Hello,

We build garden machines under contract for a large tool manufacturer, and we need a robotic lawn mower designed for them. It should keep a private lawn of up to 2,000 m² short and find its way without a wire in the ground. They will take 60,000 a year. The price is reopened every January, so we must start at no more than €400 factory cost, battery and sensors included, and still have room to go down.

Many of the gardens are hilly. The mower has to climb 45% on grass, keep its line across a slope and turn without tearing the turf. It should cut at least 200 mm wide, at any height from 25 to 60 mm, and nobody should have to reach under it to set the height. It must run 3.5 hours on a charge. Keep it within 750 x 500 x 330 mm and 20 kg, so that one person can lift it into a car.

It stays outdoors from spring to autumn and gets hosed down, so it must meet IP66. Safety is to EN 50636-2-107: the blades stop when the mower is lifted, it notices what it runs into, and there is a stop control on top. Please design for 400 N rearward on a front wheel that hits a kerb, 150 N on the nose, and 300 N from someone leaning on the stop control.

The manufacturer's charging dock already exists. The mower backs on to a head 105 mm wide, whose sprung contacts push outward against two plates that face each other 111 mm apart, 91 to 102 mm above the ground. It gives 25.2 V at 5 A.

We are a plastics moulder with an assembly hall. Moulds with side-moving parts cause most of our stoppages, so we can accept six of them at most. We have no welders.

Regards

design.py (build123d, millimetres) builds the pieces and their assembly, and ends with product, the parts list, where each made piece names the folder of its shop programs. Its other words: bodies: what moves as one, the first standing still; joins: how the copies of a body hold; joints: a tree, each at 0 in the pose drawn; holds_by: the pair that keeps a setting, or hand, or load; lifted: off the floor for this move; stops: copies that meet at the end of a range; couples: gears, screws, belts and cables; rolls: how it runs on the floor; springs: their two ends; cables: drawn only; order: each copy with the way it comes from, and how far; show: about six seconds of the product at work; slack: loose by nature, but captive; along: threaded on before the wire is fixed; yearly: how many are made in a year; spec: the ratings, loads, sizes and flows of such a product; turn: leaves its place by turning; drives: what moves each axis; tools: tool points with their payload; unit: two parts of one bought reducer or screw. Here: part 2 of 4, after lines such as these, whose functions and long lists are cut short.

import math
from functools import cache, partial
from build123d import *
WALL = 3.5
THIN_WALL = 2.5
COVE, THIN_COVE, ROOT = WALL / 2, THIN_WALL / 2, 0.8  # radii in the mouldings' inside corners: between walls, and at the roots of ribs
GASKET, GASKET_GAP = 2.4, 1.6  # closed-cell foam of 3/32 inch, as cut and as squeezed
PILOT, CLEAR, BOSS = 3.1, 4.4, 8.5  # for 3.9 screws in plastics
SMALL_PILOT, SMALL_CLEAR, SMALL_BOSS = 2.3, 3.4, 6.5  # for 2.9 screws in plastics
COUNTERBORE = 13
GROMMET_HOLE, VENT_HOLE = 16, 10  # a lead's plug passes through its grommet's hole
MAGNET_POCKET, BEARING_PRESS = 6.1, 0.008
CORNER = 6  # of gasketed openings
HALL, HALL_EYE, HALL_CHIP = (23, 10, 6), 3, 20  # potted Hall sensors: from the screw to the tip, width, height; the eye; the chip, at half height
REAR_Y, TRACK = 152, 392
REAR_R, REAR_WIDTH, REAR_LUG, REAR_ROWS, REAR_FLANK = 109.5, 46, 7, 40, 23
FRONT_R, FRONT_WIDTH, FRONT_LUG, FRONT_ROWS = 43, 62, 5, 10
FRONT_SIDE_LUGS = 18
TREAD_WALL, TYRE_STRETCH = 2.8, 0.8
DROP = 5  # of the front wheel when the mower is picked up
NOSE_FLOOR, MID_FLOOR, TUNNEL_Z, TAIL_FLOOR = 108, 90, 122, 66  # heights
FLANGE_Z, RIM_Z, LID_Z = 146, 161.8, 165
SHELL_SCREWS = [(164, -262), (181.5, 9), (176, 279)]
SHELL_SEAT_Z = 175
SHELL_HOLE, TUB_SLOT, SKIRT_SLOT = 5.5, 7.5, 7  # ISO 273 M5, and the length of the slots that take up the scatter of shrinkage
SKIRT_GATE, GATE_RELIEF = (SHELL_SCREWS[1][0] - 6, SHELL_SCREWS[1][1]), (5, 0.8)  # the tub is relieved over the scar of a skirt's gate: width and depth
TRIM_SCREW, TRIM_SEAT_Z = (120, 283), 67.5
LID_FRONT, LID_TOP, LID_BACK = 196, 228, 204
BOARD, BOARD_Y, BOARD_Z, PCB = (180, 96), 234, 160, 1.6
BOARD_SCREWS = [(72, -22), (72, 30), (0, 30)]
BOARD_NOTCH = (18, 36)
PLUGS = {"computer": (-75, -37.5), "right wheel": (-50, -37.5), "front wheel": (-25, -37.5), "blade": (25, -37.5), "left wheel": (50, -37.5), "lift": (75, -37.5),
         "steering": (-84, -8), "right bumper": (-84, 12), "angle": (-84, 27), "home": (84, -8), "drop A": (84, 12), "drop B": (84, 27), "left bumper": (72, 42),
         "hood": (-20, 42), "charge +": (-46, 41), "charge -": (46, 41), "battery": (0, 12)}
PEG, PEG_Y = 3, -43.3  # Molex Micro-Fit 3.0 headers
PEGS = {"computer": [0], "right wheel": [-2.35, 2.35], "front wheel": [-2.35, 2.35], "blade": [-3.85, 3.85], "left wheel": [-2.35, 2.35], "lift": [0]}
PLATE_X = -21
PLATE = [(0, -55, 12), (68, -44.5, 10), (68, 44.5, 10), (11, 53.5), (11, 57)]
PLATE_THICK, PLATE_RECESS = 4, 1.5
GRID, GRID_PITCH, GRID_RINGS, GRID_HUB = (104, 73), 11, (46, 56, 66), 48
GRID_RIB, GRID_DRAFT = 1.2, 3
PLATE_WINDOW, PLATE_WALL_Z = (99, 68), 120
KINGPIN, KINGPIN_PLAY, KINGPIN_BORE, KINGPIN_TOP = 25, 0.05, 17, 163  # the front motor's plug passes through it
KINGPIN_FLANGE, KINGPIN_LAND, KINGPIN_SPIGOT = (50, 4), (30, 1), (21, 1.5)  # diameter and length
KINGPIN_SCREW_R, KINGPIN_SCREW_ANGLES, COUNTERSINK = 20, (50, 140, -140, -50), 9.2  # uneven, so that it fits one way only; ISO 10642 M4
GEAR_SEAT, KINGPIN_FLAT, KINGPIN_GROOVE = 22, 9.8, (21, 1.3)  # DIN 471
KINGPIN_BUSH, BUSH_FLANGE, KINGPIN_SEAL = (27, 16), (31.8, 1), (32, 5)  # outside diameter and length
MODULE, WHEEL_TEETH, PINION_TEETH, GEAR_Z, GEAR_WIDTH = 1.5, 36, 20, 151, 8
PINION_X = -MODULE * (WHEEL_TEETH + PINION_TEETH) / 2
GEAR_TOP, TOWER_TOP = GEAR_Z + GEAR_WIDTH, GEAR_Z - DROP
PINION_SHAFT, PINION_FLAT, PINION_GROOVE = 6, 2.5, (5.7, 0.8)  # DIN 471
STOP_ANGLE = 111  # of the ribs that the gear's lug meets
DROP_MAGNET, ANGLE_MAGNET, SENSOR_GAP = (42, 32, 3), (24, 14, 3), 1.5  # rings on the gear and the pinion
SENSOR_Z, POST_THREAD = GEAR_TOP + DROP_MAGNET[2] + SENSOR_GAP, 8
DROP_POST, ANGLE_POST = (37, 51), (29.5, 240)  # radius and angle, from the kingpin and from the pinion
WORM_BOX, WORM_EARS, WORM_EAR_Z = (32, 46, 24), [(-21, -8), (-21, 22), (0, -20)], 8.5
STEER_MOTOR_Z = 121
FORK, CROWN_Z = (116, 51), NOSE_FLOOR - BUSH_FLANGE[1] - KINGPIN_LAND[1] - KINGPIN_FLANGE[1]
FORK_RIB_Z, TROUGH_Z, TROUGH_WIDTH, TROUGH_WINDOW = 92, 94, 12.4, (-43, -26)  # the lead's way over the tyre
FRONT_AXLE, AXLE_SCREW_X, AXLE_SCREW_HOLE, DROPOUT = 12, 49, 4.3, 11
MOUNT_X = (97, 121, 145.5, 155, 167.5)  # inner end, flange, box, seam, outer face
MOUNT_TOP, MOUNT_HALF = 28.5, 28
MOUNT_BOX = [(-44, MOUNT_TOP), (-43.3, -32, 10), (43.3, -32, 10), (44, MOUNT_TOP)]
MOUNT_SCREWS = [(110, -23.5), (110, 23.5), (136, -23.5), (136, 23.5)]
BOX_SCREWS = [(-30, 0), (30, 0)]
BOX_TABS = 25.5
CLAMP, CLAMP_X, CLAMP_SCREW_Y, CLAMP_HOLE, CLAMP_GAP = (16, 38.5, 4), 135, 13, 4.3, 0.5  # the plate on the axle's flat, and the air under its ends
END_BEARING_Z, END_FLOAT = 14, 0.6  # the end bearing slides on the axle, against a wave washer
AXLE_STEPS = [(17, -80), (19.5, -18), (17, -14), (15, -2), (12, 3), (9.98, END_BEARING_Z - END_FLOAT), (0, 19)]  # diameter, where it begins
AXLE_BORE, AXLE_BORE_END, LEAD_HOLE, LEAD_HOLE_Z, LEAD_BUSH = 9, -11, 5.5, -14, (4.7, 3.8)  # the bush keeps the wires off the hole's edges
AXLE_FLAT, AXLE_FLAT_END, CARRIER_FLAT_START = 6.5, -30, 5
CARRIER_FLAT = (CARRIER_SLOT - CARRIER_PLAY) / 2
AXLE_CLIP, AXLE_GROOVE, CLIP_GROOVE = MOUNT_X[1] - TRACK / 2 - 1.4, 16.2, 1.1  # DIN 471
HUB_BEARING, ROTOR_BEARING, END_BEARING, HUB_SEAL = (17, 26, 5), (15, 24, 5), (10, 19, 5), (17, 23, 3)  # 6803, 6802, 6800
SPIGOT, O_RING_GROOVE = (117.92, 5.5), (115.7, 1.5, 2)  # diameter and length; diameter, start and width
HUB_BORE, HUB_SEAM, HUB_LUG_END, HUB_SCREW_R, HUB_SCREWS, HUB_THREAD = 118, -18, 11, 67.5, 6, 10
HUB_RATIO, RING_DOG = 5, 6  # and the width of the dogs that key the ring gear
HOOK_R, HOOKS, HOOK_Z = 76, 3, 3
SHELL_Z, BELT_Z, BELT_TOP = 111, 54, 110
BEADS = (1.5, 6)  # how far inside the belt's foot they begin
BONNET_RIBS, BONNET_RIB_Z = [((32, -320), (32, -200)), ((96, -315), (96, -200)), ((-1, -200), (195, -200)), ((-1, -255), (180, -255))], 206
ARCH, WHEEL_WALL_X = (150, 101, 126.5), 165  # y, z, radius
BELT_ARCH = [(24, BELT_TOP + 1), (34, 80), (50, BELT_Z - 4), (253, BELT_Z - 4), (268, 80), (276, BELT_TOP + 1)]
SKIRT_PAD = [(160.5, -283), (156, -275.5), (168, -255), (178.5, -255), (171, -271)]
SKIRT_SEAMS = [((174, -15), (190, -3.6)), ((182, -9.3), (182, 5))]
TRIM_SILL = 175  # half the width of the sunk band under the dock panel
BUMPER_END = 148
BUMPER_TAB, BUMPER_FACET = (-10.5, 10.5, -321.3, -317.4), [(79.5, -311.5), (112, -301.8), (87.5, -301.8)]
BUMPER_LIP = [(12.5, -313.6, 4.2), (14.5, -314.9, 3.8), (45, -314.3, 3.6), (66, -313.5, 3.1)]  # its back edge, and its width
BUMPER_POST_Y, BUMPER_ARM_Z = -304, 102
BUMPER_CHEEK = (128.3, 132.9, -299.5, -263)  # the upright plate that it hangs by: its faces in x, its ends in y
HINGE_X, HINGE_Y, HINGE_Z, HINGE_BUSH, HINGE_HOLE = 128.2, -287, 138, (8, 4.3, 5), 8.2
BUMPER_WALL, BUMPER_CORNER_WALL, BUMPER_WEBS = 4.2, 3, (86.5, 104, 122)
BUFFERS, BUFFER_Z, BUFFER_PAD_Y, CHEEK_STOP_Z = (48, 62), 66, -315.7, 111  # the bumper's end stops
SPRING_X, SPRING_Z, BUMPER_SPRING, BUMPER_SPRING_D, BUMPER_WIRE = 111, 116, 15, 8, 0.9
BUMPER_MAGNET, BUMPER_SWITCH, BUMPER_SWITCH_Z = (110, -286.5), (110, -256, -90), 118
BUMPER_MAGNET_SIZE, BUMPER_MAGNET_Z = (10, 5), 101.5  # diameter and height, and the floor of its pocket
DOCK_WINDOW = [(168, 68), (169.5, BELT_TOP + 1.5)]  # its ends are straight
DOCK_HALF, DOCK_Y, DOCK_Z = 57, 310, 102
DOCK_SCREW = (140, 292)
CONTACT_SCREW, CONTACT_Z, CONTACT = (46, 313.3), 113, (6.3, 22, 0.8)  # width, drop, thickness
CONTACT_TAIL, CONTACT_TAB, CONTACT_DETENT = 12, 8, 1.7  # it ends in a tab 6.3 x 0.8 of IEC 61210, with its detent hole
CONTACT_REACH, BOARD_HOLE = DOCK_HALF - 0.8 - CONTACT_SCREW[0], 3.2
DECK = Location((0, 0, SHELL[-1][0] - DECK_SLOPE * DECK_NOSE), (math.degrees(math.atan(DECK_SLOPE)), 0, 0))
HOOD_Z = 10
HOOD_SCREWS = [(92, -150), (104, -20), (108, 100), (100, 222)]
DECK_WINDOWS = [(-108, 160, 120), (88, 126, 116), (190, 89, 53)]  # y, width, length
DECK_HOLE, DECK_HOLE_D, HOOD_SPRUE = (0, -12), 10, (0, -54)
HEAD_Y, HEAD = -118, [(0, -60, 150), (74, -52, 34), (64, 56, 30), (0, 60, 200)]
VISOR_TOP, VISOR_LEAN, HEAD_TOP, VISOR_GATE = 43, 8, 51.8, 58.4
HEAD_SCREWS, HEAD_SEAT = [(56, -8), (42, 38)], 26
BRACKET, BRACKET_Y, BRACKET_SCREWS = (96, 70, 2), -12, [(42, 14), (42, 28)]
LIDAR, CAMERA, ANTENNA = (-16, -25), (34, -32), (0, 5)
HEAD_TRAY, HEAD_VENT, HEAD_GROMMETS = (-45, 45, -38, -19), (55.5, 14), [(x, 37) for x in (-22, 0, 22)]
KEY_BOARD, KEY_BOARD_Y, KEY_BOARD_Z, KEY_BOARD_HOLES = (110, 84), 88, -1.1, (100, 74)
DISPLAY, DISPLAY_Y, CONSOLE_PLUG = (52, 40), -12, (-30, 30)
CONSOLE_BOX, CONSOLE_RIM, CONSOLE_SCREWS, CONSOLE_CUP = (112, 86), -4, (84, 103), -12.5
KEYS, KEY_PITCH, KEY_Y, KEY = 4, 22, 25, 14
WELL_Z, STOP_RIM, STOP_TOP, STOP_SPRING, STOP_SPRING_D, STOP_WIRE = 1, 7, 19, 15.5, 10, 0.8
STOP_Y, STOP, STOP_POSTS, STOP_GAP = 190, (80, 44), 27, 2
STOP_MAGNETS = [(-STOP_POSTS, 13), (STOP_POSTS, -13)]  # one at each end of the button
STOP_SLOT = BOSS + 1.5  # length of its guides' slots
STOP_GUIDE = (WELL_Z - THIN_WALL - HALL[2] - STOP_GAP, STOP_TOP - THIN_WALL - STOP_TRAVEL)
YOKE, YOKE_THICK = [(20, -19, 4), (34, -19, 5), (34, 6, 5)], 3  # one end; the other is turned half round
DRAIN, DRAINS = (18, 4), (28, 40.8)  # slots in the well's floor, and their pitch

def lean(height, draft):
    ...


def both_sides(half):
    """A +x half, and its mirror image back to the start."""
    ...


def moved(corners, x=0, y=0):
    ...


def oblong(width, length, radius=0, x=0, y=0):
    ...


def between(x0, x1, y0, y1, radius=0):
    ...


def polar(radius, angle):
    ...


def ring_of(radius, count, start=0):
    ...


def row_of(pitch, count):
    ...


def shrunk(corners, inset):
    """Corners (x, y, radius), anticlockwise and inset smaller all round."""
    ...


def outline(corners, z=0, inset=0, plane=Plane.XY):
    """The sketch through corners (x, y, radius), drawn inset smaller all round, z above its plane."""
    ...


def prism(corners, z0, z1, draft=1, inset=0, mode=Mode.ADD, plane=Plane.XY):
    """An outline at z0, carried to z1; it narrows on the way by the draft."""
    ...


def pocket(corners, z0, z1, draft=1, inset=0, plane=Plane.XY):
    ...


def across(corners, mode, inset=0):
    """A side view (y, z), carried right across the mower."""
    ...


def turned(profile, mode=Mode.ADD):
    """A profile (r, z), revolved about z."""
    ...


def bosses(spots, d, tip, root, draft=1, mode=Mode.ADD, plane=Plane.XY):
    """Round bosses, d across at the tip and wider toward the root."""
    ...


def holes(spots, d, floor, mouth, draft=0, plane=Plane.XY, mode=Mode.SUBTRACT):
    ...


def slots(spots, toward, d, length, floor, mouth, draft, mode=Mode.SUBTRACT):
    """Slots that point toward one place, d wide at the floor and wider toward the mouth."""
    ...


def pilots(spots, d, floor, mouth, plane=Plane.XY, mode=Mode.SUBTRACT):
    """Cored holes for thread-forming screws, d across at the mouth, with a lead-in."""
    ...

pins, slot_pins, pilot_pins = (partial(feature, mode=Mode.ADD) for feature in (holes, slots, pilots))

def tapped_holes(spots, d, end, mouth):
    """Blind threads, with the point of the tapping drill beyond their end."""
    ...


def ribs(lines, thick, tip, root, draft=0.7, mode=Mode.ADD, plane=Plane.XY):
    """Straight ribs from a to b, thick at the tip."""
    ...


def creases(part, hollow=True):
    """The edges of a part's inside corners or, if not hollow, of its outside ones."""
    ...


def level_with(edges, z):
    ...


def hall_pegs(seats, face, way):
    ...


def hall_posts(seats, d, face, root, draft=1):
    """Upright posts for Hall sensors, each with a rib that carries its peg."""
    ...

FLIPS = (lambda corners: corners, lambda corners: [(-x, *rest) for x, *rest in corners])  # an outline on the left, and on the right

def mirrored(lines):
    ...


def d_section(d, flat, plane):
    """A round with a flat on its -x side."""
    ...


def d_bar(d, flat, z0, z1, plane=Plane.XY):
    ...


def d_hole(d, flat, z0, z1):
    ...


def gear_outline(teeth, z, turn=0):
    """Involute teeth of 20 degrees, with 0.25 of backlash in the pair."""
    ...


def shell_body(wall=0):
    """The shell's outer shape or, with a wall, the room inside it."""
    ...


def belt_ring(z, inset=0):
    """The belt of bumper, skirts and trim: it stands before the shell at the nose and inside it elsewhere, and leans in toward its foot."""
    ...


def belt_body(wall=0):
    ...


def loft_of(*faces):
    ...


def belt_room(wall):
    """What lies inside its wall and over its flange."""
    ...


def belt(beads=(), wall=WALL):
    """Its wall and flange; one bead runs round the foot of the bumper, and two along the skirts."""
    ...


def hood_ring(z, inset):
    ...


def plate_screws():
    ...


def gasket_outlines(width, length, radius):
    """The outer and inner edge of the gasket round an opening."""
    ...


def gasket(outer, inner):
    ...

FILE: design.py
def make_main_board():
    with BuildPart() as board:
        with BuildSketch():
            RectangleRounded(*BOARD, 4)
            with Locations((0, -BOARD[1] / 2)):
                RectangleRounded(BOARD_NOTCH[0], 2 * BOARD_NOTCH[1], 4, mode=Mode.SUBTRACT)
        extrude(amount=PCB)
        holes(both_sides(BOARD_SCREWS), BOARD_HOLE, 0, PCB)
        holes([(PLUGS[name][0] + x, PEG_Y) for name, row in PEGS.items() for x in row], PEG, 0, PCB)
    return board.part


# Shell, bumper, skirts and tail

def on_deck(spots, z=0):
    return [tuple((DECK * Pos(x, y, z)).position)[:2] for x, y in spots]


def make_shell():
    seats = both_sides(SHELL_SCREWS)
    with BuildPart() as shell:
        add(shell_body())
        with BuildPart(mode=Mode.SUBTRACT):
            add(shell_body(WALL))
            with BuildPart(mode=Mode.SUBTRACT):  # bosses for brass inserts, cored up to the wall
                bosses(seats, 10.4, SHELL_SEAT_Z, LID_TOP + 10, 0.55)
                holes(seats, 4.5, LID_TOP + 10, SHELL_SEAT_Z + 8, 0.55)
                holes(seats, 6, SHELL_SEAT_Z + 8, SHELL_SEAT_Z)
            ribs(mirrored([((WHEEL_WALL_X, 36), (WHEEL_WALL_X, 262))]), 1.6, LID_Z + 9, LID_TOP + 30, 0.55, Mode.SUBTRACT)  # behind the wheels
            ribs(mirrored(BONNET_RIBS), 2, BONNET_RIB_Z, LID_TOP + 10, mode=Mode.SUBTRACT)
        fillet([edge for edge in creases(shell.part) if edge.center().Z > SHELL_SEAT_Z + 10 and all(math.dist(tuple(edge.center())[:2], seat) > 8 for seat in seats)], ROOT)
        with BuildSketch(Plane.YZ.offset(WHEEL_WALL_X + 3), Plane.YZ.offset(-WHEEL_WALL_X - 63)):
            with Locations(ARCH[:2]):
                Circle(ARCH[2])
        extrude(amount=60, mode=Mode.SUBTRACT)
        with BuildPart(mode=Mode.SUBTRACT):  # under the hood
            for y, width, length in DECK_WINDOWS:
                prism(oblong(width, length, 15, 0, y), LID_TOP - 5, LID_TOP + 40, -1)
            pins(on_deck(both_sides(HOOD_SCREWS), -WALL / 2), SMALL_CLEAR + 0.3, LID_TOP - 5, LID_TOP + 40)
            pins([DECK_HOLE], DECK_HOLE_D, LID_TOP, LID_TOP + 40)
    return shell.part


def bumper_moulding():
    post, arm_top = BUMPER_POST_Y + WALL, BUMPER_ARM_Z + WALL
    inside, outside, front, back = BUMPER_CHEEK
    back_line = [(84, post + 0.9), (126.5, post + 0.9), (134, -297.2), (139, -291.7), (150, -286.7)]
    back_wall = [*back_line, (150, -290.4), (141, -294.5), (135.7, -300.3), (127, BUMPER_POST_Y + 0.9), (84, BUMPER_POST_Y + 0.9)]
    cut_ends = lambda: prism(between(-BUMPER_END, BUMPER_END, -350, -280), BELT_TOP + 2, BELT_Z - 4, 1, mode=Mode.INTERSECT)
    on_web = lambda x, y: x < BUFFERS[1] + 5 or BUMPER_WEBS[0] < x < BUMPER_WEBS[-1] or x > BUMPER_WEBS[-1] and y < BUMPER_POST_Y
    with BuildPart() as bumper:
        add(belt(BEADS[:1], BUMPER_WALL))
        cut_ends()
        with BuildPart(mode=Mode.SUBTRACT):  # its corners are thinner, as a back wall stiffens them
            for side in (1, -1):
                prism(between(side * BUMPER_WEBS[0], side * 160, -350, -270), BELT_TOP + 2, BELT_Z, 0.6)
            add(belt_room(BUMPER_CORNER_WALL), mode=Mode.INTERSECT)
        prism(between(*BUMPER_TAB, 1), BELT_Z, BELT_Z - 3, 3)
        lip = both_sides(BUMPER_LIP[::-1])  # it runs round the tab, along the flange's edge
        for end in (BELT_Z - 1.2, BELT_Z + BUMPER_WALL):
            prism([*(p[:2] for p in lip), *((x, y - width) for x, y, width in lip[::-1])], BELT_Z, end, 1)
        with BuildPart():  # webs from the face to the back wall, and pads for the end stops
            ribs(mirrored([*(((x, -335), (x, post - 1)) for x in BUMPER_WEBS), ((147, -312), (142.5, -292))]), 2, BUMPER_ARM_Z + 2, BELT_Z + 1, 0.6)
            ribs(mirrored([((x, -335), (x, BUFFER_PAD_Y)) for x in BUFFERS]), 3, BELT_TOP - 2, BELT_Z + 1, 0.6)
            add(belt_body(WALL / 2), mode=Mode.INTERSECT)
        with BuildPart():  # the back walls and their arms
            for flip in FLIPS:
                loft([outline(flip(back_wall), BELT_Z), outline(flip([(max(x - 0.3, 84.6), y + 0.9) for x, y in back_wall]), arm_top)], ruled=True)
            cut_ends()
            for flip in FLIPS:
                prism(flip(BUMPER_FACET), BELT_Z + 0.2, BELT_Z - 1, 10)
                prism(flip([(85, post - 1), (127, post - 1), (134.5, -298), (140, -292.5), (143.5, -290.6), (144.5, -286.3), (152, -284, 3), (152, -254, 3), (137, -254), (131, -261.5), (127, -263.5), (124, -283, 3),
                            (91, -283), (89, -292, 4), (85, -296)]), arm_top, BUMPER_ARM_Z, 2)
                # The cheek that it hangs by: its nose rests under the tub's flange, and its top falls away behind the hinge
                with BuildPart():
                    prism(flip(between(inside, outside, front, back)), arm_top - 1, FLANGE_Z, 0.6)
                    across([(front + 3, FLANGE_Z), (back + 1, FLANGE_Z - 5), (back + 1, FLANGE_Z + 1), (front + 3, FLANGE_Z + 1)], Mode.SUBTRACT)
                # A gusset from there to the foot of the back wall
                loft([outline(flip(between(inside + 0.9, outside - 0.9, front - 0.4, front + 4)), BELT_Z + 14), outline(flip(between(inside + 0.3, outside - 0.3, front + 0.2, back - 1)), BUMPER_ARM_Z + 1)], ruled=True)
                # Seat of the spring
                prism(flip(between(SPRING_X - 7, SPRING_X + 7, BUMPER_POST_Y + 1.9, post + 0.1)), arm_top - 1, SPRING_Z + 6, 0.6)
            ribs(mirrored([((SPRING_X + dx, post - 1), (SPRING_X + dx, post + 5)) for dx in (-5.3, 5.3)]), 2, SPRING_Z + 2, arm_top - 1)
            ribs(mirrored([((SPRING_X, post - 1), (SPRING_X, post + 8))]), 2, SPRING_Z - 4.1, arm_top - 1)
            ribs(mirrored([((SPRING_X + 5.5, post), (inside + 2, front + 2.4))]), 2.6, SPRING_Z + 5, arm_top - 1, 0.6)
            bosses(both_sides([BUMPER_MAGNET]), BUMPER_MAGNET_SIZE[0] + 3.4, BUMPER_MAGNET_Z - 1.5, arm_top, 2)
            holes(both_sides([BUMPER_MAGNET]), BUMPER_MAGNET_SIZE[0] + 0.1, BUMPER_MAGNET_Z, arm_top)
        fillet([edge for edge in creases(bumper.part) if edge.bounding_box().size.Z > 40 and on_web(abs(edge.center().X), edge.center().Y)], ROOT)
    return bumper.part


def make_bumper():
    with BuildPart() as bumper:
        add(bumper_moulding())
        holes([(HINGE_Y, HINGE_Z)], HINGE_HOLE, -BUMPER_END, BUMPER_END, plane=Plane.YZ)
    return bumper.part


@cache
def make_left_skirt():
    towers = SHELL_SCREWS[:2]
    with BuildPart() as skirt:
        add(belt(BEADS))
        prism(between(BUMPER_END + 2, 260, -350, 100), BELT_TOP + 2, BELT_Z - 4, -1, mode=Mode.INTERSECT)
        across([*BELT_ARCH[:3], (150, BELT_Z - 4), (150, BELT_TOP + 1)], Mode.SUBTRACT)
        with BuildPart():
            ribs([(towers[0], (195, -275)), (towers[1], (225, 9)), *(((178, y), (225, y)) for y in (-190, -125, -60))], 1.8, BELT_Z + 22, BELT_Z + 1)
            add(belt_body(WALL / 2), mode=Mode.INTERSECT)
        bosses(towers, 15.5, FLANGE_Z, BELT_Z + 1)
        prism(SKIRT_PAD, BELT_Z + 0.2, BELT_Z - 1.4, 10)  # the front screw's hole goes through it
        ribs(SKIRT_SEAMS, 1, BELT_Z + 0.8, BELT_Z - 0.1, 10, Mode.SUBTRACT)
        holes(towers, 10.5, FLANGE_Z - WALL, BELT_Z - 3, 1)
        holes(towers[1:], SHELL_HOLE, FLANGE_Z - WALL, FLANGE_Z)
        slots(towers[:1], towers[1], SHELL_HOLE, SKIRT_SLOT, FLANGE_Z - WALL, FLANGE_Z, 1)
    return skirt.part


def make_right_skirt():
    with BuildPart() as skirt:
        add(make_left_skirt())
        mirror(about=Plane.YZ, mode=Mode.REPLACE)
    return skirt.part


def make_rear_trim():
    x, y = TRIM_SCREW
    with BuildPart() as trim:
        add(belt())
        across([(150, BELT_Z - 4), *BELT_ARCH[3:], (-400, BELT_TOP + 1), (-400, BELT_Z - 4)], Mode.SUBTRACT)
        extrude(outline(both_sides(DOCK_WINDOW), plane=Plane.XZ), 400, both=True, mode=Mode.SUBTRACT)
        with BuildPart(mode=Mode.SUBTRACT):  # the sill
            prism(between(-TRIM_SILL, TRIM_SILL, y, 350), BELT_Z - 1, DOCK_WINDOW[0][1] + 1, 1)
            add(loft_of(belt_ring(BELT_Z - 2, 0.8), belt_ring(DOCK_WINDOW[0][1] + 2, 0.8)), mode=Mode.SUBTRACT)
        for side in (1, -1):
            prism([(side * (x - 12), y + 11.5), (side * (x - 1), y - 16, 5.6), (side * (x + 13), y + 8)], BELT_Z, BELT_Z + WALL, 3)
        bosses(both_sides([TRIM_SCREW]), 9.6, TRIM_SEAT_Z, BELT_Z + 1)
        holes(both_sides([TRIM_SCREW]), 6.2, TRIM_SEAT_Z - WALL, BELT_Z, 1)
        bosses(both_sides([DOCK_SCREW]), SMALL_BOSS, DOCK_WINDOW[0][1] + 0.3, BELT_Z + 1)
        pilots(both_sides([DOCK_SCREW]), SMALL_PILOT, BELT_Z + WALL, DOCK_WINDOW[0][1] + 0.3)
        holes(both_sides([TRIM_SCREW]), SMALL_CLEAR, TRIM_SEAT_Z - WALL, TRIM_SEAT_Z)
    return trim.part


def make_dock_panel():
    foot, recess = DOCK_WINDOW[0][1] + 0.3, between(-DOCK_HALF, DOCK_HALF, DOCK_Y, 350, 1)
    x, y = CONTACT_SCREW
    with BuildPart() as panel:
        add(belt_body())
        pocket(recess, DOCK_Z, BELT_Z, -1.5)
        fillet(level_with(creases(panel.part), DOCK_Z), THIN_COVE)
        with BuildPart(mode=Mode.SUBTRACT):
            add(belt_body(WALL))
            pocket(recess, DOCK_Z + WALL, BELT_Z, -1.5, -THIN_WALL)
        extrude(outline(both_sides(DOCK_WINDOW), -400, 0.3, Plane.XZ), 150, dir=(0, -1, 0), mode=Mode.INTERSECT)
        fillet(level_with(creases(panel.part), DOCK_Z + WALL), ROOT)
        for side in (1, -1):  # ears
            prism(between(side * (DOCK_SCREW[0] - 6), side * (DOCK_SCREW[0] + 6), DOCK_SCREW[1] - 5, DOCK_SCREW[1] + 8.5, 1.5), foot, foot + WALL, 2)
            pocket(oblong(1.6, CONTACT[0] + 0.3, 0, side * (DOCK_HALF - 1.2), y), DOCK_Z - THIN_COVE, DOCK_Z + WALL + ROOT, -1)
        bosses(both_sides([CONTACT_SCREW]), SMALL_BOSS, CONTACT_Z, DOCK_Z + 1)
        ribs(mirrored([((x, y), (x, y + 6))]), 5, BELT_TOP - 0.5, DOCK_Z + 1)
        pilots(both_sides([CONTACT_SCREW]), SMALL_PILOT, DOCK_Z + 1.5, CONTACT_Z)
        holes(both_sides([DOCK_SCREW]), SMALL_CLEAR, foot, foot + WALL)
    return panel.part


def make_charging_contact():
    width, drop, thick = CONTACT
    tail, reach = -CONTACT_TAIL, CONTACT_REACH
    with BuildPart() as contact:
        extrude(outline([(tail, 0), (reach - thick, 0, thick), (reach - thick, -drop), (reach, -drop), (reach, thick, 2 * thick), (tail, thick)], plane=Plane.XZ), width / 2, both=True)
        holes([(0, 0)], BOARD_HOLE, 0, thick)
        holes([(tail + CONTACT_TAB / 2, 0)], CONTACT_DETENT, 0, thick)
    return contact.part



def head_outline():
    return moved(both_sides(HEAD), 0, HEAD_Y)


def stop_switches():
    """Their seats: each chip lies over a magnet."""
    return [(x + side * HALL_CHIP, STOP_Y + y, 90 + side * 90) for (x, y), side in zip(STOP_MAGNETS, (1, -1))]

def make_hood():
    under, well = HOOD_Z - THIN_WALL, oblong(*STOP, 14, 0, STOP_Y)
    towers, bracket = moved(both_sides(HEAD_SCREWS), 0, HEAD_Y), moved(both_sides(BRACKET_SCREWS), 0, HEAD_Y + BRACKET_Y)
    board, posts = [p[:2] for p in oblong(*KEY_BOARD_HOLES, 0, 0, KEY_BOARD_Y)], both_sides([(STOP_POSTS, STOP_Y)])
    with BuildPart() as hood:
        add(loft_of(hood_ring(0, 4), hood_ring(6, 8), hood_ring(HOOD_Z, 17)))
        add(loft_of(hood_ring(-1, 6.5), hood_ring(4.5, 10.3), hood_ring(under, 17.8)), mode=Mode.SUBTRACT)
        prism(well, WELL_Z - THIN_WALL, under + 1, -1, -0.6 - THIN_WALL)
        pocket(well, WELL_Z, HOOD_Z + 1, -1, -0.6)
        fillet([edge for edge in creases(hood.part) if edge.length < 2 * STOP[0]], THIN_COVE)
        # The head's floor is closed: it has a tray for the sensors' screws
        tray = moved(between(*HEAD_TRAY, 5), 0, HEAD_Y)
        prism(tray, under + 1, under - 4, 2, -THIN_WALL)
        pocket(tray, HOOD_Z, HOOD_Z - 4, 2)
        fillet(level_with(creases(hood.part), HOOD_Z - 4), THIN_COVE)
        # Lip that locates the visor
        prism(head_outline(), HOOD_Z, HOOD_Z + 2.5, VISOR_LEAN, THIN_WALL + 0.25)
        pocket(head_outline(), HOOD_Z + 2.5, HOOD_Z, 2, THIN_WALL + 2.5)
        # Feet that pass a hand's weight on the stop button or the head to the shell's deck
        well_feet = [*(((STOP[0] / 2 + 2, STOP_Y + y), (STOP[0] / 2 + 13, STOP_Y + y)) for y in (-7, 7)), ((20, STOP_Y + STOP[1] / 2 + 2), (20, STOP_Y + STOP[1] / 2 + 13))]
        ribs(mirrored([*well_feet, ((84, HEAD_Y - 22), (84, HEAD_Y + 50)), ((10, HEAD_Y + 74), (66, HEAD_Y + 74))]), 1.6, 0, under + 1)
        # The console's collar, which its cover closes
        box, ears = oblong(*CONSOLE_BOX, CORNER, 0, KEY_BOARD_Y), [p[:2] for p in oblong(*CONSOLE_SCREWS, 0, 0, KEY_BOARD_Y)]
        prism(box, under + 1, CONSOLE_RIM, 0.7, -3.5)
        pocket(box, CONSOLE_RIM, under, 0.7, -1.5)
        fillet([edge for edge in level_with(creases(hood.part), under) if not edge.is_closed and edge.center().Y < STOP_Y - STOP[1]], ROOT)
        floor, seats = WELL_Z - THIN_WALL, ((moved(HEAD_GROMMETS, 0, HEAD_Y), GROMMET_HOLE), (moved([HEAD_VENT], 0, HEAD_Y), VENT_HOLE))
        with BuildPart():
            # Towers for the cap, seats for three grommets and a vent, and bosses for the screws
            bosses(towers, 11.5, HEAD_SEAT, HOOD_Z - 1)
            for spots, d in seats:
                bosses(spots, d + 4.5, HOOD_Z - WALL, under + 1, 3)
            bosses(bracket, SMALL_BOSS, -0.5, under + 1)
            bosses(both_sides(HOOD_SCREWS), SMALL_BOSS, 0, under + 1)
            bosses(ears, SMALL_BOSS, CONSOLE_RIM - GASKET_GAP, under + 1)
            bosses(board, SMALL_BOSS, KEY_BOARD_Z + PCB, under + 1)
            bosses([HOOD_SPRUE], 5.4, STOP_GUIDE[0], under + 1)  # stub of the sprue
            # The stop button's guides, its spring peg and the switches' seats
            for end in STOP_GUIDE:
                bosses(posts, 13, end, WELL_Z - 1)
            ribs(mirrored([((STOP_POSTS + 5, STOP_Y + y), (STOP[0] / 2 + 2.5, STOP_Y + y)) for y in (-3, 3)]), 1.6, floor - 6, floor + 1)
            bosses([(0, STOP_Y)], 7.4, WELL_Z + 4, WELL_Z - 1, 2)
            bosses([seat[:2] for seat in stop_switches()], SMALL_BOSS, WELL_Z + 7, WELL_Z - 1)
            hall_pegs(stop_switches(), floor, -1)
        with BuildPart(mode=Mode.SUBTRACT):
            pins(towers, 7, HEAD_SEAT - THIN_WALL, under, 1)
            pins(towers, SMALL_CLEAR, HEAD_SEAT - THIN_WALL, HEAD_SEAT)
            for spots, d in seats:
                pins(spots, d, HOOD_Z - WALL, HOOD_Z)
            pilot_pins(bracket, SMALL_PILOT, 1.3, HOOD_Z)
            pilot_pins(both_sides(HOOD_SCREWS), SMALL_PILOT, under + 0.5, 0)
            pilot_pins(ears, SMALL_PILOT, under, CONSOLE_RIM - GASKET_GAP)
            pilot_pins(board, SMALL_PILOT, under + 1.4, KEY_BOARD_Z + PCB)
            prism(oblong(4, 2.4, 1, 0, HEAD_Y + VISOR_GATE), HOOD_Z, HOOD_Z - GATE_RELIEF[1], 5)  # takes the scar of the visor's gate, and fills with its glue
            # Display and keys
            prism(oblong(*DISPLAY, 3, 0, KEY_BOARD_Y + DISPLAY_Y), under, HOOD_Z)
            pins([(x, KEY_BOARD_Y + KEY_Y) for x in row_of(KEY_PITCH, KEYS)], KEY + 0.6, under, HOOD_Z, 1)
            # The stop button's guides are slots, so that it rocks when one end is pressed, and its well is drained
            for post in posts:
                prism(oblong(STOP_SLOT, BOSS, BOSS / 2 - 0.1, *post), *STOP_GUIDE, -0.6)
            pins([(0, STOP_Y)], 3.4, WELL_Z + 2, floor, 2)
            pilot_pins(stop_switches(), SMALL_PILOT, WELL_Z + 5, floor)
            for x, y, _ in oblong(*DRAINS, 0, 0, STOP_Y):
                prism(oblong(*DRAIN, 1.5, x, y), WELL_Z + THIN_COVE, floor, 3)
    return hood.part


def make_visor():
    with BuildPart() as visor:
        prism(both_sides(HEAD), HOOD_Z, VISOR_TOP - GASKET_GAP, VISOR_LEAN)
        pocket(both_sides(HEAD), HOOD_Z, VISOR_TOP - GASKET_GAP, VISOR_LEAN, THIN_WALL)
    return visor.part


def visor_gasket_outlines():
    return [shrunk(both_sides(HEAD), lean(VISOR_TOP - HOOD_Z, VISOR_LEAN) + inset) for inset in (-0.9, THIN_WALL + 0.2)]


def make_visor_gasket():
    return gasket(*visor_gasket_outlines())


def make_head_cap():
    shape, edge = both_sides(HEAD), lean(VISOR_TOP - HOOD_Z, VISOR_LEAN)
    with BuildPart() as cap:
        loft([outline(shape, VISOR_TOP, edge - 1.5), outline(shape, VISOR_TOP + 5.5, edge + 1.5), outline(shape, HEAD_TOP, edge + 11)])
        prism(shape, VISOR_TOP, VISOR_TOP - 2, 2, edge + THIN_WALL + 0.25)
        loft([outline(shape, VISOR_TOP - 2, edge + THIN_WALL + 2), outline(shape, VISOR_TOP + 3, edge + THIN_WALL + 2.4)], ruled=True, mode=Mode.SUBTRACT)
        loft([outline(shape, VISOR_TOP + 3, edge + THIN_WALL + 2.4), outline(shape, HEAD_TOP - THIN_WALL, edge + 11.5)], ruled=True, mode=Mode.SUBTRACT)
        bosses(both_sides(HEAD_SCREWS), SMALL_BOSS - 0.5, HEAD_SEAT, HEAD_TOP - 2.2, 0.6)
        pilots(both_sides(HEAD_SCREWS), SMALL_PILOT, VISOR_TOP + 3, HEAD_SEAT)
    return cap.part


def sensor_screws():
    """Two under the LiDAR and two under the camera."""
    return [(LIDAR[0] - 22, LIDAR[1]), (LIDAR[0] + 22, LIDAR[1]), (CAMERA[0] - 5, CAMERA[1]), (CAMERA[0] + 5, CAMERA[1])]


BRACKET_OUTLINE, BRACKET_HOLES = oblong(*BRACKET[:2], 5), [*both_sides(BRACKET_SCREWS), *moved(sensor_screws(), 0, -BRACKET_Y)]


def make_sensor_bracket():
    with BuildPart() as bracket:
        extrude(outline(BRACKET_OUTLINE), BRACKET[2], dir=(0, 0, 1))
        holes(BRACKET_HOLES, SMALL_CLEAR, 0, BRACKET[2])
    return bracket.part


def make_display_lens():
    under = HOOD_Z - THIN_WALL
    with BuildPart() as lens:
        prism(oblong(*DISPLAY, 3), under - 1.4, under, 2, -4)
        prism(oblong(*DISPLAY, 3), under, HOOD_Z, 2, 0.15)
    return lens.part


def make_keypad():
    keys, under, board = [(x, 0) for x in row_of(KEY_PITCH, KEYS)], HOOD_Z - THIN_WALL, KEY_BOARD_Z + PCB
    with BuildPart() as keypad:
        prism(oblong(KEYS * KEY_PITCH + 2, KEY + 6, 4), board - 0.4, under + 0.4, 2)
        pocket(oblong(KEYS * KEY_PITCH + 2, KEY + 6, 4), board - 0.4, under - 0.8, 2, 1.6)
        bosses(keys, KEY - 0.2, HOOD_Z + 1.5, under, 2)
        bosses(keys, 5, board + 5.3, under - 0.5, 5)
    return keypad.part


def make_key_board():
    with BuildPart() as board:
        with BuildSketch():
            RectangleRounded(*KEY_BOARD, 4)
        extrude(amount=PCB)
        holes([p[:2] for p in oblong(*KEY_BOARD_HOLES)], BOARD_HOLE, 0, PCB)
    return board.part


def make_console_gasket():
    return gasket(*gasket_outlines(*CONSOLE_BOX, CORNER))


def make_console_cover():
    shape, top, screws = oblong(*CONSOLE_BOX, CORNER), CONSOLE_RIM - GASKET_GAP, [p[:2] for p in oblong(*CONSOLE_SCREWS)]
    under = top - THIN_WALL
    with BuildPart() as cover:
        prism(shape, top, under - 3, 2, -5.2)
        pocket(shape, under - 3, under, 2, -3.2)
        for x, y in screws:
            prism(between(x - 4.5, x + 4.5, y - math.copysign(7, y), y + math.copysign(4.5, y), 3), top, under, 2)
        bosses([CONSOLE_PLUG], 27, CONSOLE_CUP - WALL, under + 1, 2)  # room for the plug, over the grommet
        holes([CONSOLE_PLUG], 22, CONSOLE_CUP, top, 2)
        holes([CONSOLE_PLUG], GROMMET_HOLE, CONSOLE_CUP - WALL, CONSOLE_CUP)
        holes(screws, SMALL_CLEAR, under, top)
    return cover.part


def make_stop_button():
    shape, under, posts = oblong(*STOP, 14), STOP_TOP - THIN_WALL, both_sides([(STOP_POSTS, 0)])
    with BuildPart() as button:
        prism(shape, STOP_RIM, STOP_TOP, 2)
        fillet(button.edges().group_by(Axis.Z)[-1], 4)
        with BuildPart(mode=Mode.SUBTRACT) as room:
            prism(shape, STOP_RIM, under, 2, THIN_WALL)
            fillet(room.edges().group_by(Axis.Z)[-1], 1.5)
        bosses(posts, BOSS - 0.4, STOP_GUIDE[0], under + 1, 0.6)
        pilots(posts, PILOT, under, STOP_GUIDE[0])
        bosses([(0, 0)], 7.4, under - 4, under + 1, 2)
        holes([(0, 0)], 4, under, under - 4, 2)
    return button.part


def make_stop_yoke():
    """It hangs under the well on the button's posts, and holds the magnets up to the switches from dry pockets."""
    top, under = STOP_GUIDE[0], STOP_GUIDE[0] - YOKE_THICK
    with BuildPart() as yoke:
        prism([*YOKE, *((-x, -y, r) for x, y, r in YOKE)], under, top, 2)
        bosses(STOP_MAGNETS, 9.4, top + 1, top - 1, 2)
        holes(STOP_MAGNETS, MAGNET_POCKET, top, under)
        holes(both_sides([(STOP_POSTS, 0)]), CLEAR, under, top)
    return yoke.part


# Steering and front wheel, about the steering axis

SEAL_Z, KINGPIN_CLIP = TOWER_TOP - 0.3 - KINGPIN_SEAL[1], GEAR_TOP + 0.1
KINGPIN_SCREWS = [polar(KINGPIN_SCREW_R, angle) for angle in KINGPIN_SCREW_ANGLES]
MOTOR_EARS, EAR_TOP = moved(WORM_EARS, PINION_X), STEER_MOTOR_Z + WORM_EAR_Z
DROP_SEATS = [(*polar(DROP_POST[0], side * DROP_POST[1]), 180 + side * DROP_POST[1]) for side in (1, -1)]
ANGLE_SEAT = (*moved([polar(*ANGLE_POST)], PINION_X)[0], ANGLE_POST[1] - 180)


def steering_plate_casting():
    shape, top, floor = moved(both_sides(PLATE), PLATE_X), NOSE_FLOOR + PLATE_THICK, NOSE_FLOOR + PLATE_RECESS
    seat, seal, shoulder, window = KINGPIN_BUSH[0] / 2, KINGPIN_SEAL[0] / 2, SEAL_Z - BUSH_FLANGE[1], oblong(*PLATE_WINDOW, CORNER, PLATE_X)
    with BuildPart() as plate:
        prism(shape, top, NOSE_FLOOR, 3)
        holes(plate_screws(), COUNTERBORE, floor, NOSE_FLOOR, GRID_DRAFT)
        holes(plate_screws(), CLEAR, floor, top, 3)
        # A wall that stands in the tub's window, the kingpin's tower, its ribs and the two stops
        prism(window, top, PLATE_WALL_Z, 2, 0.5)
        pocket(window, PLATE_WALL_Z, top, 3.5, 3.3)
        bosses([(0, 0)], 38, TOWER_TOP, top, 1)
        ribs([(polar(18, a), polar(r, a)) for a, r in ((0, 26.5), (DROP_POST[1], 32), (-DROP_POST[1], 32), (90, 32), (-90, 32))], 2.2, TOWER_TOP - 13, top, 1)
        ribs([(polar(18, a), polar(r, a)) for a, r in ((STOP_ANGLE, 34), (-STOP_ANGLE, 34), (150, 64), (-150, 64), (180, 68.5))], 2.4, PLATE_WALL_Z - 0.5, top, 3)
        ribs([(polar(18, a), polar(25, a)) for a in (STOP_ANGLE, -STOP_ANGLE)], 3.4, TOWER_TOP - 0.5, top, 1)
        turned([(0, NOSE_FLOOR), (seat + 0.5, NOSE_FLOOR), (seat, NOSE_FLOOR + 0.5), (seat, shoulder - 0.5), (seat + 0.5, shoulder), (seal, shoulder), (seal, TOWER_TOP - 0.5),
                (seal + 0.5, TOWER_TOP), (0, TOWER_TOP)], Mode.SUBTRACT)
        # Posts for the motor and the three sensors
        ribs([((x - 1, y), (x - 5.5, y)) for x, y in MOTOR_EARS[:2]], 4.5, PLATE_WALL_Z - 0.5, top, 3)
        bosses(MOTOR_EARS, SMALL_BOSS - 0.5, EAR_TOP, top, 1.2)
        hall_posts([*DROP_SEATS, ANGLE_SEAT], SMALL_BOSS - 0.5, SENSOR_Z, top)
        with BuildPart(mode=Mode.SUBTRACT):  # the ribbed recess
            tip, root = GRID_RIB / 2, GRID_RIB / 2 + lean(PLATE_RECESS, GRID_DRAFT)
            section = lambda at: [(at - tip, NOSE_FLOOR), (at + tip, NOSE_FLOOR), (at + root, floor), (at - root, floor)]
            with BuildSketch(Plane.XY.offset(NOSE_FLOOR)):
                with Locations((PLATE_X, 0)):
                    RectangleRounded(*GRID, 8)
            extrude(amount=PLATE_RECESS, taper=GRID_DRAFT)
            holes([(0, 0)], GRID_HUB, NOSE_FLOOR, floor, GRID_DRAFT)
            revolve([outline(section(r), plane=Plane.XZ) for r in GRID_RINGS], Axis.Z, mode=Mode.SUBTRACT)
            extrude([outline(section(PLATE_X + x), GRID[1], 0, Plane.XZ) for x in row_of(GRID_PITCH, 9)], 2 * GRID[1], dir=(0, 1, 0), mode=Mode.SUBTRACT)
            extrude([outline(section(y), PLATE_X - GRID[0], 0, Plane.YZ) for y in row_of(GRID_PITCH, 7)], 2 * GRID[0], dir=(1, 0, 0), mode=Mode.SUBTRACT)
    return plate.part


def make_steering_plate():
    with BuildPart() as plate:
        add(steering_plate_casting())
        tapped_holes(MOTOR_EARS, 3, EAR_TOP - POST_THREAD, EAR_TOP)
        tapped_holes([*DROP_SEATS, ANGLE_SEAT], 3, SENSOR_Z - POST_THREAD, SENSOR_Z)
    return plate.part


FLANGE_TOP, SPIGOT_Z = CROWN_Z + KINGPIN_FLANGE[1], CROWN_Z - KINGPIN_SPIGOT[1]


def make_kingpin():
    """It turns and slides in two bushes. Its land carries the mower's nose; when that is lifted, it hangs by its gear."""
    bore, spigot, flange, land, r, seat, root = (d / 2 for d in (KINGPIN_BORE, KINGPIN_SPIGOT[0], KINGPIN_FLANGE[0], KINGPIN_LAND[0], KINGPIN - KINGPIN_PLAY, GEAR_SEAT, KINGPIN_GROOVE[0]))
    thrust, groove_end, sunk = FLANGE_TOP + KINGPIN_LAND[1], KINGPIN_CLIP + KINGPIN_GROOVE[1], (COUNTERSINK - CLEAR) / 2
    with BuildPart() as kingpin:
        turned([(bore, SPIGOT_Z + 0.8), (bore + 0.8, SPIGOT_Z), (spigot - 0.4, SPIGOT_Z), (spigot, SPIGOT_Z + 0.4), (spigot, CROWN_Z), (flange, CROWN_Z), (flange, FLANGE_TOP),
                (land, FLANGE_TOP), (land, thrust), (r, thrust), (r, GEAR_Z - 0.8), (r - 0.5, GEAR_Z), (seat, GEAR_Z), (seat, KINGPIN_CLIP), (root, KINGPIN_CLIP), (root, groove_end),
                (seat, groove_end), (seat, KINGPIN_TOP - 0.5), (seat - 0.5, KINGPIN_TOP), (bore + 0.5, KINGPIN_TOP), (bore, KINGPIN_TOP - 0.5)])
        pocket(between(-KINGPIN_FLAT, -KINGPIN, -KINGPIN, KINGPIN), GEAR_Z, KINGPIN_TOP, 0)
        holes(KINGPIN_SCREWS, CLEAR, CROWN_Z, FLANGE_TOP)
        holes(KINGPIN_SCREWS, CLEAR, FLANGE_TOP - sunk, FLANGE_TOP, 45)
    return kingpin.part


def make_steering_gear():
    web, ring = GEAR_TOP - WALL, DROP_MAGNET[0] / 2 + 0.1
    with BuildPart() as gear:
        extrude(gear_outline(WHEEL_TEETH, GEAR_Z, 180), GEAR_WIDTH, dir=(0, 0, 1))
        turned([(14, GEAR_Z), (14.1, web), (22, web), (22.1, GEAR_Z)], Mode.SUBTRACT)
        turned([(ring, GEAR_TOP), (ring + 0.3, GEAR_TOP + 1.5), (ring + 1.7, GEAR_TOP + 1.5), (ring + 1.8, GEAR_TOP)])  # centres the drop magnet
        prism(between(20.6, 24.6, -3.5, 3.5), TOWER_TOP - 4, web + 1, -0.6)  # lug that meets the stops
        ribs([(polar(13, a), polar(23, a)) for a in range(0, 360, 60)], 2, GEAR_Z, web + 1)  # they land on the tower
        loft([d_section(GEAR_SEAT + 2 * play, KINGPIN_FLAT + play, Plane.XY.offset(z)) for z, play in ((GEAR_Z, 0.1), (GEAR_TOP, 0.02))], ruled=True, mode=Mode.SUBTRACT)
    return gear.part


def make_steering_pinion():
    """It is wider than the gear by the wheel's drop."""
    width, ring = GEAR_WIDTH + DROP, ANGLE_MAGNET[1] / 2 - 0.05
    with BuildPart() as pinion:
        extrude(gear_outline(PINION_TEETH, 0, 180 / PINION_TEETH), width, dir=(0, 0, 1))
        turned([(5.5, 0), (5.7, width - 3), (10.4, width - 3), (10.6, 0)], Mode.SUBTRACT)
        turned([(ring - 1, width), (ring - 0.95, width + 1.2), (ring - 0.2, width + 1.2), (ring, width)])  # centres the angle magnet
        d_hole(PINION_SHAFT + 0.1, PINION_FLAT + 0.05, 0, width)
    return pinion.part


def fork_casting():
    half, depth, crown, foot = FORK[0] / 2, FORK[1] / 2, CROWN_Z - 4, FRONT_R - 7
    with BuildPart() as fork:
        prism(oblong(*FORK, 10), CROWN_Z, FORK_RIB_Z, 1.5)
        pocket(oblong(*FORK, 10), FORK_RIB_Z, crown, 3, 3.2)
        for side in (1, -1):
            loft([outline(between(side * (half - 4.9), side * (half - 0.4), -depth + 10, depth - 10, 1), crown + 1),
                  outline(between(side * (half - 4.3), side * (half - 1.1), -DROPOUT, DROPOUT, 1), foot)], ruled=True)
            for y in (1, -1):
                prism(between(side * 44, side * (half - 3), y * (FRONT_AXLE / 2 + 0.2), y * (DROPOUT - 0.3), 1), foot, crown + 1, -0.7)
            # The axle's seat, open below
            seat = [(-FRONT_AXLE / 2 - 0.25, foot - 1), (-FRONT_AXLE / 2, FRONT_R), (FRONT_AXLE / 2, FRONT_R), (FRONT_AXLE / 2 + 0.25, foot - 1)]
            with BuildSketch(Plane.YZ.offset(side * (half - 6))):
                Polygon(*seat[::-1], align=None)
                with Locations((0, FRONT_R)):
                    Circle(FRONT_AXLE / 2)
            extrude(amount=side * 8, mode=Mode.SUBTRACT)
        ribs(mirrored([((9, y), (46, y)) for y in (-8.5, 8.5)]), 2.5, FORK_RIB_Z, crown + 1, 2)
        bosses(KINGPIN_SCREWS, BOSS, FORK_RIB_Z, crown + 1, 2)
        # The lead comes up through a window beside the tyre, and lies in a trough that is closed toward it
        bosses([(0, 0)], KINGPIN_SPIGOT[0] + 5, FORK_RIB_Z, crown + 1, 2)
        ribs([((TROUGH_WINDOW[1], 0), (0, 0))], 16, FORK_RIB_Z, crown + 1, 2)
        holes([(0, 0)], KINGPIN_SPIGOT[0] - 0.2, TROUGH_Z, CROWN_Z, 2)
        pocket(between(TROUGH_WINDOW[0], 0, -TROUGH_WIDTH / 2, TROUGH_WIDTH / 2, 2), CROWN_Z, TROUGH_Z, 2)
    return fork.part


def make_fork():
    with BuildPart() as fork:
        add(fork_casting())
        holes(KINGPIN_SCREWS, 4, FORK_RIB_Z, CROWN_Z)
        holes(both_sides([(AXLE_SCREW_X, FRONT_R)]), AXLE_SCREW_HOLE, -DROPOUT - 1, DROPOUT + 1, plane=Plane.XZ)
    return fork.part


def make_front_tyre():
    base = FRONT_R - FRONT_LUG
    hexagon = lambda length, width: both_sides([(length / 2 - width / 5, -width / 2), (length / 2, 0), (length / 2 - width / 5, width / 2)])
    lug = lambda length, width, z, plane: loft_of(outline(moved(hexagon(length, width), 0, z), base - 1.8, 0, plane),  # its ends slope
                                                  outline(moved(hexagon(length - 5, width - 1.8), 0, z), FRONT_R + 0.5, 0, plane))
    with BuildPart() as tyre:
        with BuildPart(mode=Mode.PRIVATE) as lugs:
            add(lug(22, 15.5, 0, Plane.YZ))
            pocket(oblong(30, 2.2), FRONT_R + 1, FRONT_R - 3, 5, plane=Plane.YZ)
            for z in (FRONT_SIDE_LUGS, -FRONT_SIDE_LUGS):
                add(lug(18.5, 13, z, Plane.YZ.rotated((0, 0, 180 / FRONT_ROWS))))
            Cylinder(FRONT_R, FRONT_WIDTH, rotation=(0, 0, 180), mode=Mode.INTERSECT)
        Cylinder(base, FRONT_WIDTH, rotation=(0, 0, 9))
        with PolarLocations(0, FRONT_ROWS):
            add(lugs.part)
        Cylinder(base - TREAD_WALL, FRONT_WIDTH, mode=Mode.SUBTRACT)
        with PolarLocations(base - TREAD_WALL, FRONT_ROWS // 2):  # keys
            Box(2.4, 4, FRONT_WIDTH)
    return tyre.part


# Rear axle mounts and wheels

def axle_bore():
    """The axle's way through the mount: it lies on the floor, with its flat and its play on top."""
    return d_bar(AXLE_STEPS[0][0] + 0.2, AXLE_FLAT + 0.1, MOUNT_X[1] - 3, TRACK / 2 + AXLE_FLAT_END, Plane(origin=(0, 0, 0.1), x_dir=(0, 0, -1), z_dir=(1, 0, 0)))


CLAMP_OUTLINE, CLAMP_HOLES = oblong(*CLAMP[:2], 3), [(0, -CLAMP_SCREW_Y), (0, CLAMP_SCREW_Y)]


def make_axle_clamp():
    with BuildPart() as clamp:
        extrude(outline(CLAMP_OUTLINE), CLAMP[2], dir=(0, 0, 1))
        holes(CLAMP_HOLES, CLAMP_HOLE, 0, CLAMP[2])
    return clamp.part


def make_axle_mount():
    end, flange, box, seam, face = MOUNT_X
    deck, sleeve = MOUNT_TOP - 3.5, TRACK / 2 + AXLE_FLAT_END
    trough = lambda r: [(-r - 0.5, MOUNT_TOP), (-r + 0.4, -r, r - 0.9), (r - 0.4, -r, r - 0.9), (r + 0.5, MOUNT_TOP)]
    with BuildPart() as mount:
        extrude(outline(MOUNT_BOX, box + 1.5, 0, Plane.YZ), seam - box - 1.5, dir=(1, 0, 0))
        with BuildPart():
            extrude(outline(MOUNT_BOX, box - 1, 0, Plane.YZ), 2.5, dir=(1, 0, 0))
            prism(between(box - 0.5, seam, -50, 50), MOUNT_TOP, -33, 0.6, mode=Mode.INTERSECT)
        with BuildPart():
            extrude(outline(trough(20), end, 0, Plane.YZ), flange - end + 1, dir=(1, 0, 0))
            extrude(outline(trough(23), flange + 1, 0, Plane.YZ), box - flange, dir=(1, 0, 0))
            prism(between(end, seam, -40, 40, 8), MOUNT_TOP, -33, 1, mode=Mode.INTERSECT)
        prism(between(end + 3, box + 1, -MOUNT_HALF, MOUNT_HALF, 4), MOUNT_TOP, deck, 1)
        prism(between(flange - 0.5, flange + 3.5, -MOUNT_HALF + 0.3, MOUNT_HALF - 0.3), deck, -27.5, 0.6)
        ribs([((flange + 1, y), (flange + 12, y)) for y in (-26.2, 26.2)], 1.6, -10, deck, 0.6)
        ribs([((flange + 1, 0), (box + 1, 0))], 2, -26.5, -21)
        bosses(MOUNT_SCREWS, BOSS - 0.5, MOUNT_TOP - 14, deck)
        # Cored from above
        for x0, x1, r in ((end + 3, flange, 16.8), (flange + 3.5, box, 19.6)):
            with BuildPart(mode=Mode.SUBTRACT) as room:
                extrude(outline(trough(r), x0, 0, Plane.YZ), x1 - x0, dir=(1, 0, 0))
                prism(between(x0, x1, -40, 40), MOUNT_TOP, -r - 1, 0.6, mode=Mode.INTERSECT)
                fillet([edge for edge in creases(room.part, hollow=False) if edge.center().Z < MOUNT_TOP - 1], COVE)
        pilots(MOUNT_SCREWS, PILOT, MOUNT_TOP - 12, MOUNT_TOP)
        # The saddle that the axle is clamped on, with bosses for two inserts
        clamp_top = AXLE_FLAT - CLAMP_GAP
        with BuildPart():
            ribs([((CLAMP_X + dx, -CLAMP_SCREW_Y), (CLAMP_X + dx, CLAMP_SCREW_Y)) for dx in (-3, 3)], 2.8, 0, -MOUNT_HALF, 0.6)
            bosses(moved(CLAMP_HOLES, CLAMP_X), BOSS, clamp_top, -MOUNT_HALF, 0.6)
            extrude(outline(trough(21.5), flange, 0, Plane.YZ), box - flange, dir=(1, 0, 0), mode=Mode.INTERSECT)
        holes(moved(CLAMP_HOLES, CLAMP_X), 5, clamp_top - 8, clamp_top)
        holes(moved(CLAMP_HOLES, CLAMP_X), 4.2, clamp_top - 20.5, clamp_top - 8, 1)
        # The box, with the axle's sleeve
        pocket(MOUNT_BOX, seam, box + 3.5, 2, WALL, Plane.YZ)
        bosses([(0, 0)], 23.5, sleeve, box + 3, 1, plane=Plane.YZ)
        fillet([edge for edge in creases(mount.part) if edge.center().X > box + 3], COVE)
        ribs([(polar(10, a), polar(r, a)) for a, r in ((0, 42), (90, 26.5), (180, 42), (270, 30))], 2.2, seam - 0.5, box + 3, plane=Plane.YZ)
        bosses(BOX_SCREWS, SMALL_BOSS, face - THIN_WALL, box + 3, plane=Plane.YZ)
        pilots(BOX_SCREWS, SMALL_PILOT, box + 3.5, face - THIN_WALL, Plane.YZ)
        for y in (BOX_TABS, -BOX_TABS):
            prism(between(y - 2, y + 2, -32, -29.2), seam, seam + 5.7, 2, plane=Plane.YZ)
        add(axle_bore(), mode=Mode.SUBTRACT)
    return mount.part


def make_mount_cover():
    depth = MOUNT_X[4] - MOUNT_X[3]
    with BuildPart() as cover:
        prism(MOUNT_BOX, 0, depth, 1.5)
        pocket(MOUNT_BOX, 0, depth - THIN_WALL, 1.5, THIN_WALL)
        fillet(creases(cover.part), THIN_COVE)
        for x in (BOX_TABS, -BOX_TABS):
            pocket(between(x - 2.3, x + 2.3, -34, -28), 0, 6, 2)
        holes([(0, 0)], 24.2, depth - THIN_WALL, depth)
        holes(BOX_SCREWS, SMALL_CLEAR, depth - THIN_WALL, depth)
    return cover.part


def axle_profile():
    points = []
    for (d, z), (_, z_next) in zip(AXLE_STEPS, AXLE_STEPS[1:]):
        points += [(d / 2, z), (d / 2, z_next)]
    (r0, z0), (r1, z1) = points[0], points[-1]
    groove = [(r0, AXLE_CLIP), (AXLE_GROOVE / 2, AXLE_CLIP), (AXLE_GROOVE / 2, AXLE_CLIP + CLIP_GROOVE), (r0, AXLE_CLIP + CLIP_GROOVE)]
    return [(r0 - 0.5, z0), (r0, z0 + 0.5), *groove, *points[1:-1], (r1, z1 - 0.5), (r1 - 0.5, z1)]


def make_rear_axle():
    start, end = AXLE_STEPS[0][1], AXLE_STEPS[-1][1]
    with BuildPart() as axle:
        turned([(0, AXLE_BORE_END + lean(AXLE_BORE / 2, 20)), (AXLE_BORE / 2, AXLE_BORE_END), (AXLE_BORE / 2, start), *axle_profile(), (0, end)])
        pocket(between(-AXLE_FLAT, -20, -20, 20), start, AXLE_FLAT_END, 0)
        for side in (1, -1):
            pocket(between(side * CARRIER_FLAT, side * 20, -20, 20), CARRIER_FLAT_START, AXLE_STEPS[5][1], 0)
        holes([(0, LEAD_HOLE_Z)], LEAD_HOLE, 0, -20, plane=Plane.YZ)  # the lead's way out
    return axle.part


def hub_lugs(tip, root, draft):
    with BuildPart(mode=Mode.PRIVATE) as lug:
        prism([(60, -4.5), (HUB_SCREW_R + 4.5, -4.5, 4.3), (HUB_SCREW_R + 4.5, 4.5, 4.3), (60, 4.5)], tip, root, -draft)
    with PolarLocations(0, HUB_SCREWS):
        add(lug.part)


def hub_shell_casting():
    r, bearing, seat, floor = HUB_BORE / 2, END_BEARING_Z, (END_BEARING[1] - BEARING_PRESS) / 2, AXLE_STEPS[6][1]
    with BuildPart() as shell:
        turned([(0, 22), (12.5, 22, 2), (12.8, 18.5, 1), (r + 3.5, 18.5, 2.5), (r + 4.2, HUB_SEAM), (r + 0.5, HUB_SEAM), (r, HUB_SEAM + 0.5), (r, HUB_LUG_END),
                (r - 1.5, HUB_LUG_END), (r - 1.7, 15, 1), (13.2, 15), (13, bearing), (seat + 0.5, bearing), (seat, bearing + 0.5), (seat, floor),
                (8, floor), (7.8, floor + 1), (0, floor + 1)])
        hub_lugs(HUB_LUG_END, HUB_SEAM, 1)
        ribs(list(zip(ring_of(r - 4.5, HUB_SCREWS, 30), ring_of(r, HUB_SCREWS, 30))), RING_DOG, HUB_LUG_END + 0.5, 16, 3)
        holes(ring_of(HUB_SCREW_R, HUB_SCREWS), 2.6, HUB_SEAM + HUB_THREAD, HUB_SEAM, 1.2)
        holes(ring_of(HUB_SCREW_R, HUB_SCREWS), 2.6, HUB_LUG_END - HUB_THREAD, HUB_LUG_END, 1.2)
    return shell.part


def make_hub_shell():
    with BuildPart() as shell:
        add(hub_shell_casting())
        tapped_holes(ring_of(HUB_SCREW_R, HUB_SCREWS), 4, HUB_SEAM + HUB_THREAD, HUB_SEAM)
        tapped_holes(ring_of(HUB_SCREW_R, HUB_SCREWS), 4, HUB_LUG_END - HUB_THREAD, HUB_LUG_END)
    return shell.part


COVER_NECK, COVER_SHOULDER = MOUNT_X[4] + 1 - TRACK / 2, HUB_SEAM - HUB_BEARING[2]


def make_hub_cover():
    r, tip, neck, back = SPIGOT[0] / 2, HUB_SEAM + SPIGOT[1], COVER_NECK, HUB_SEAM - WALL
    root, start, end = O_RING_GROOVE[0] / 2, HUB_SEAM + O_RING_GROOVE[1], HUB_SEAM + sum(O_RING_GROOVE[1:])
    seat, seal = (HUB_BEARING[1] - BEARING_PRESS) / 2, HUB_SEAL[1] / 2
    with BuildPart() as cover:
        turned([(seal, neck), (20.6, neck, 1.5), (21, back, 1), (r + 4.1, back), (r + 4.25, HUB_SEAM), (r, HUB_SEAM), (r, start), (root, start), (root, end), (r, end),
                (r, tip - 0.5), (r - 0.5, tip), (r - 3.9, tip), (r - 4.2, HUB_SEAM, 1), (18.4, HUB_SEAM), (18.1, neck + 3), (16.2, neck + 3), (15.9, HUB_SEAM),
                (seat + 0.5, HUB_SEAM), (seat, HUB_SEAM - 0.5), (seat, COVER_SHOULDER), (seal, COVER_SHOULDER)])
        hub_lugs(back, HUB_SEAM, 3)
        holes(ring_of(HUB_SCREW_R, HUB_SCREWS), CLEAR, HUB_SEAM, back, 3)
    return cover.part


def rim_band():
    """The tyre's seat: highest in the middle, so that the tread is keyed on."""
    seat = REAR_R - REAR_LUG - TREAD_WALL
    return [(seat - 0.1, -REAR_WIDTH / 2), (seat + 0.25, 0), (seat - 0.1, REAR_WIDTH / 2)]


def hook_angles():
    return [30 + 360 * k / HOOKS for k in range(HOOKS)]


CATCH_WINDOW = between(HOOK_R - 3.5, HOOK_R, -7, 7)  # at the catch's edge


def make_rim():
    web, inner = HUB_LUG_END + WALL, rim_band()[0][0] - WALL
    with BuildPart() as rim:
        turned([*rim_band(), (inner, REAR_WIDTH / 2), (inner - 0.2, web), (HUB_BORE / 2 + 3.8, web), (HUB_BORE / 2 + 3.8, HUB_LUG_END), (inner - 0.45, HUB_LUG_END), (inner, -REAR_WIDTH / 2)])
        spokes = range(0, 360, 20)
        ribs([(polar(HOOK_R + 4, a), polar(inner + 1, a)) for a in spokes], 1.7, -14, HUB_LUG_END + 1, 0.6)
        ribs([(polar(87, a), polar(inner + 1, a)) for a in spokes], 2, 20, web - 1)
        turned([(HOOK_R + 2.8, HUB_LUG_END + 1), (HOOK_R + 3, HOOK_Z - 6), (HOOK_R + 5, HOOK_Z - 6), (HOOK_R + 5.2, HUB_LUG_END + 1)])
        for a in hook_angles():  # catches and windows for the cap's hooks
            plane = Plane.XY.rotated((0, 0, a))
            prism(between(HOOK_R, HOOK_R + 3.5, -8, 8), HOOK_Z, HUB_LUG_END + 1, -0.6, plane=plane)
            pocket(CATCH_WINDOW, HOOK_Z, web, -4, plane=plane)
        holes(ring_of(HUB_SCREW_R, HUB_SCREWS), CLEAR, HUB_LUG_END, web)
    return rim.part

@cache
def rear_lugs(right, left):
    """One row across the tread, with its two flanks at those angles."""
    root, top, edge = REAR_R - REAR_LUG - 1, REAR_R + 1, REAR_WIDTH / 2
    with BuildPart() as row:
        extrude(outline([(root, 8.5), (REAR_R, 5.5), (REAR_R, -5), (root + 3, -7.5), (root + 3, -14), (REAR_R, -16), (REAR_R, 0.6 - edge), (root, 0.1 - edge)], plane=Plane.XZ), 9, both=True)
        extrude(outline([(root, -1.7 - lean(top - root, right)), (top, -1.7), (top, 1.7), (root, 1.7 + lean(top - root, left))]), edge, both=True, mode=Mode.INTERSECT)
    return row.part
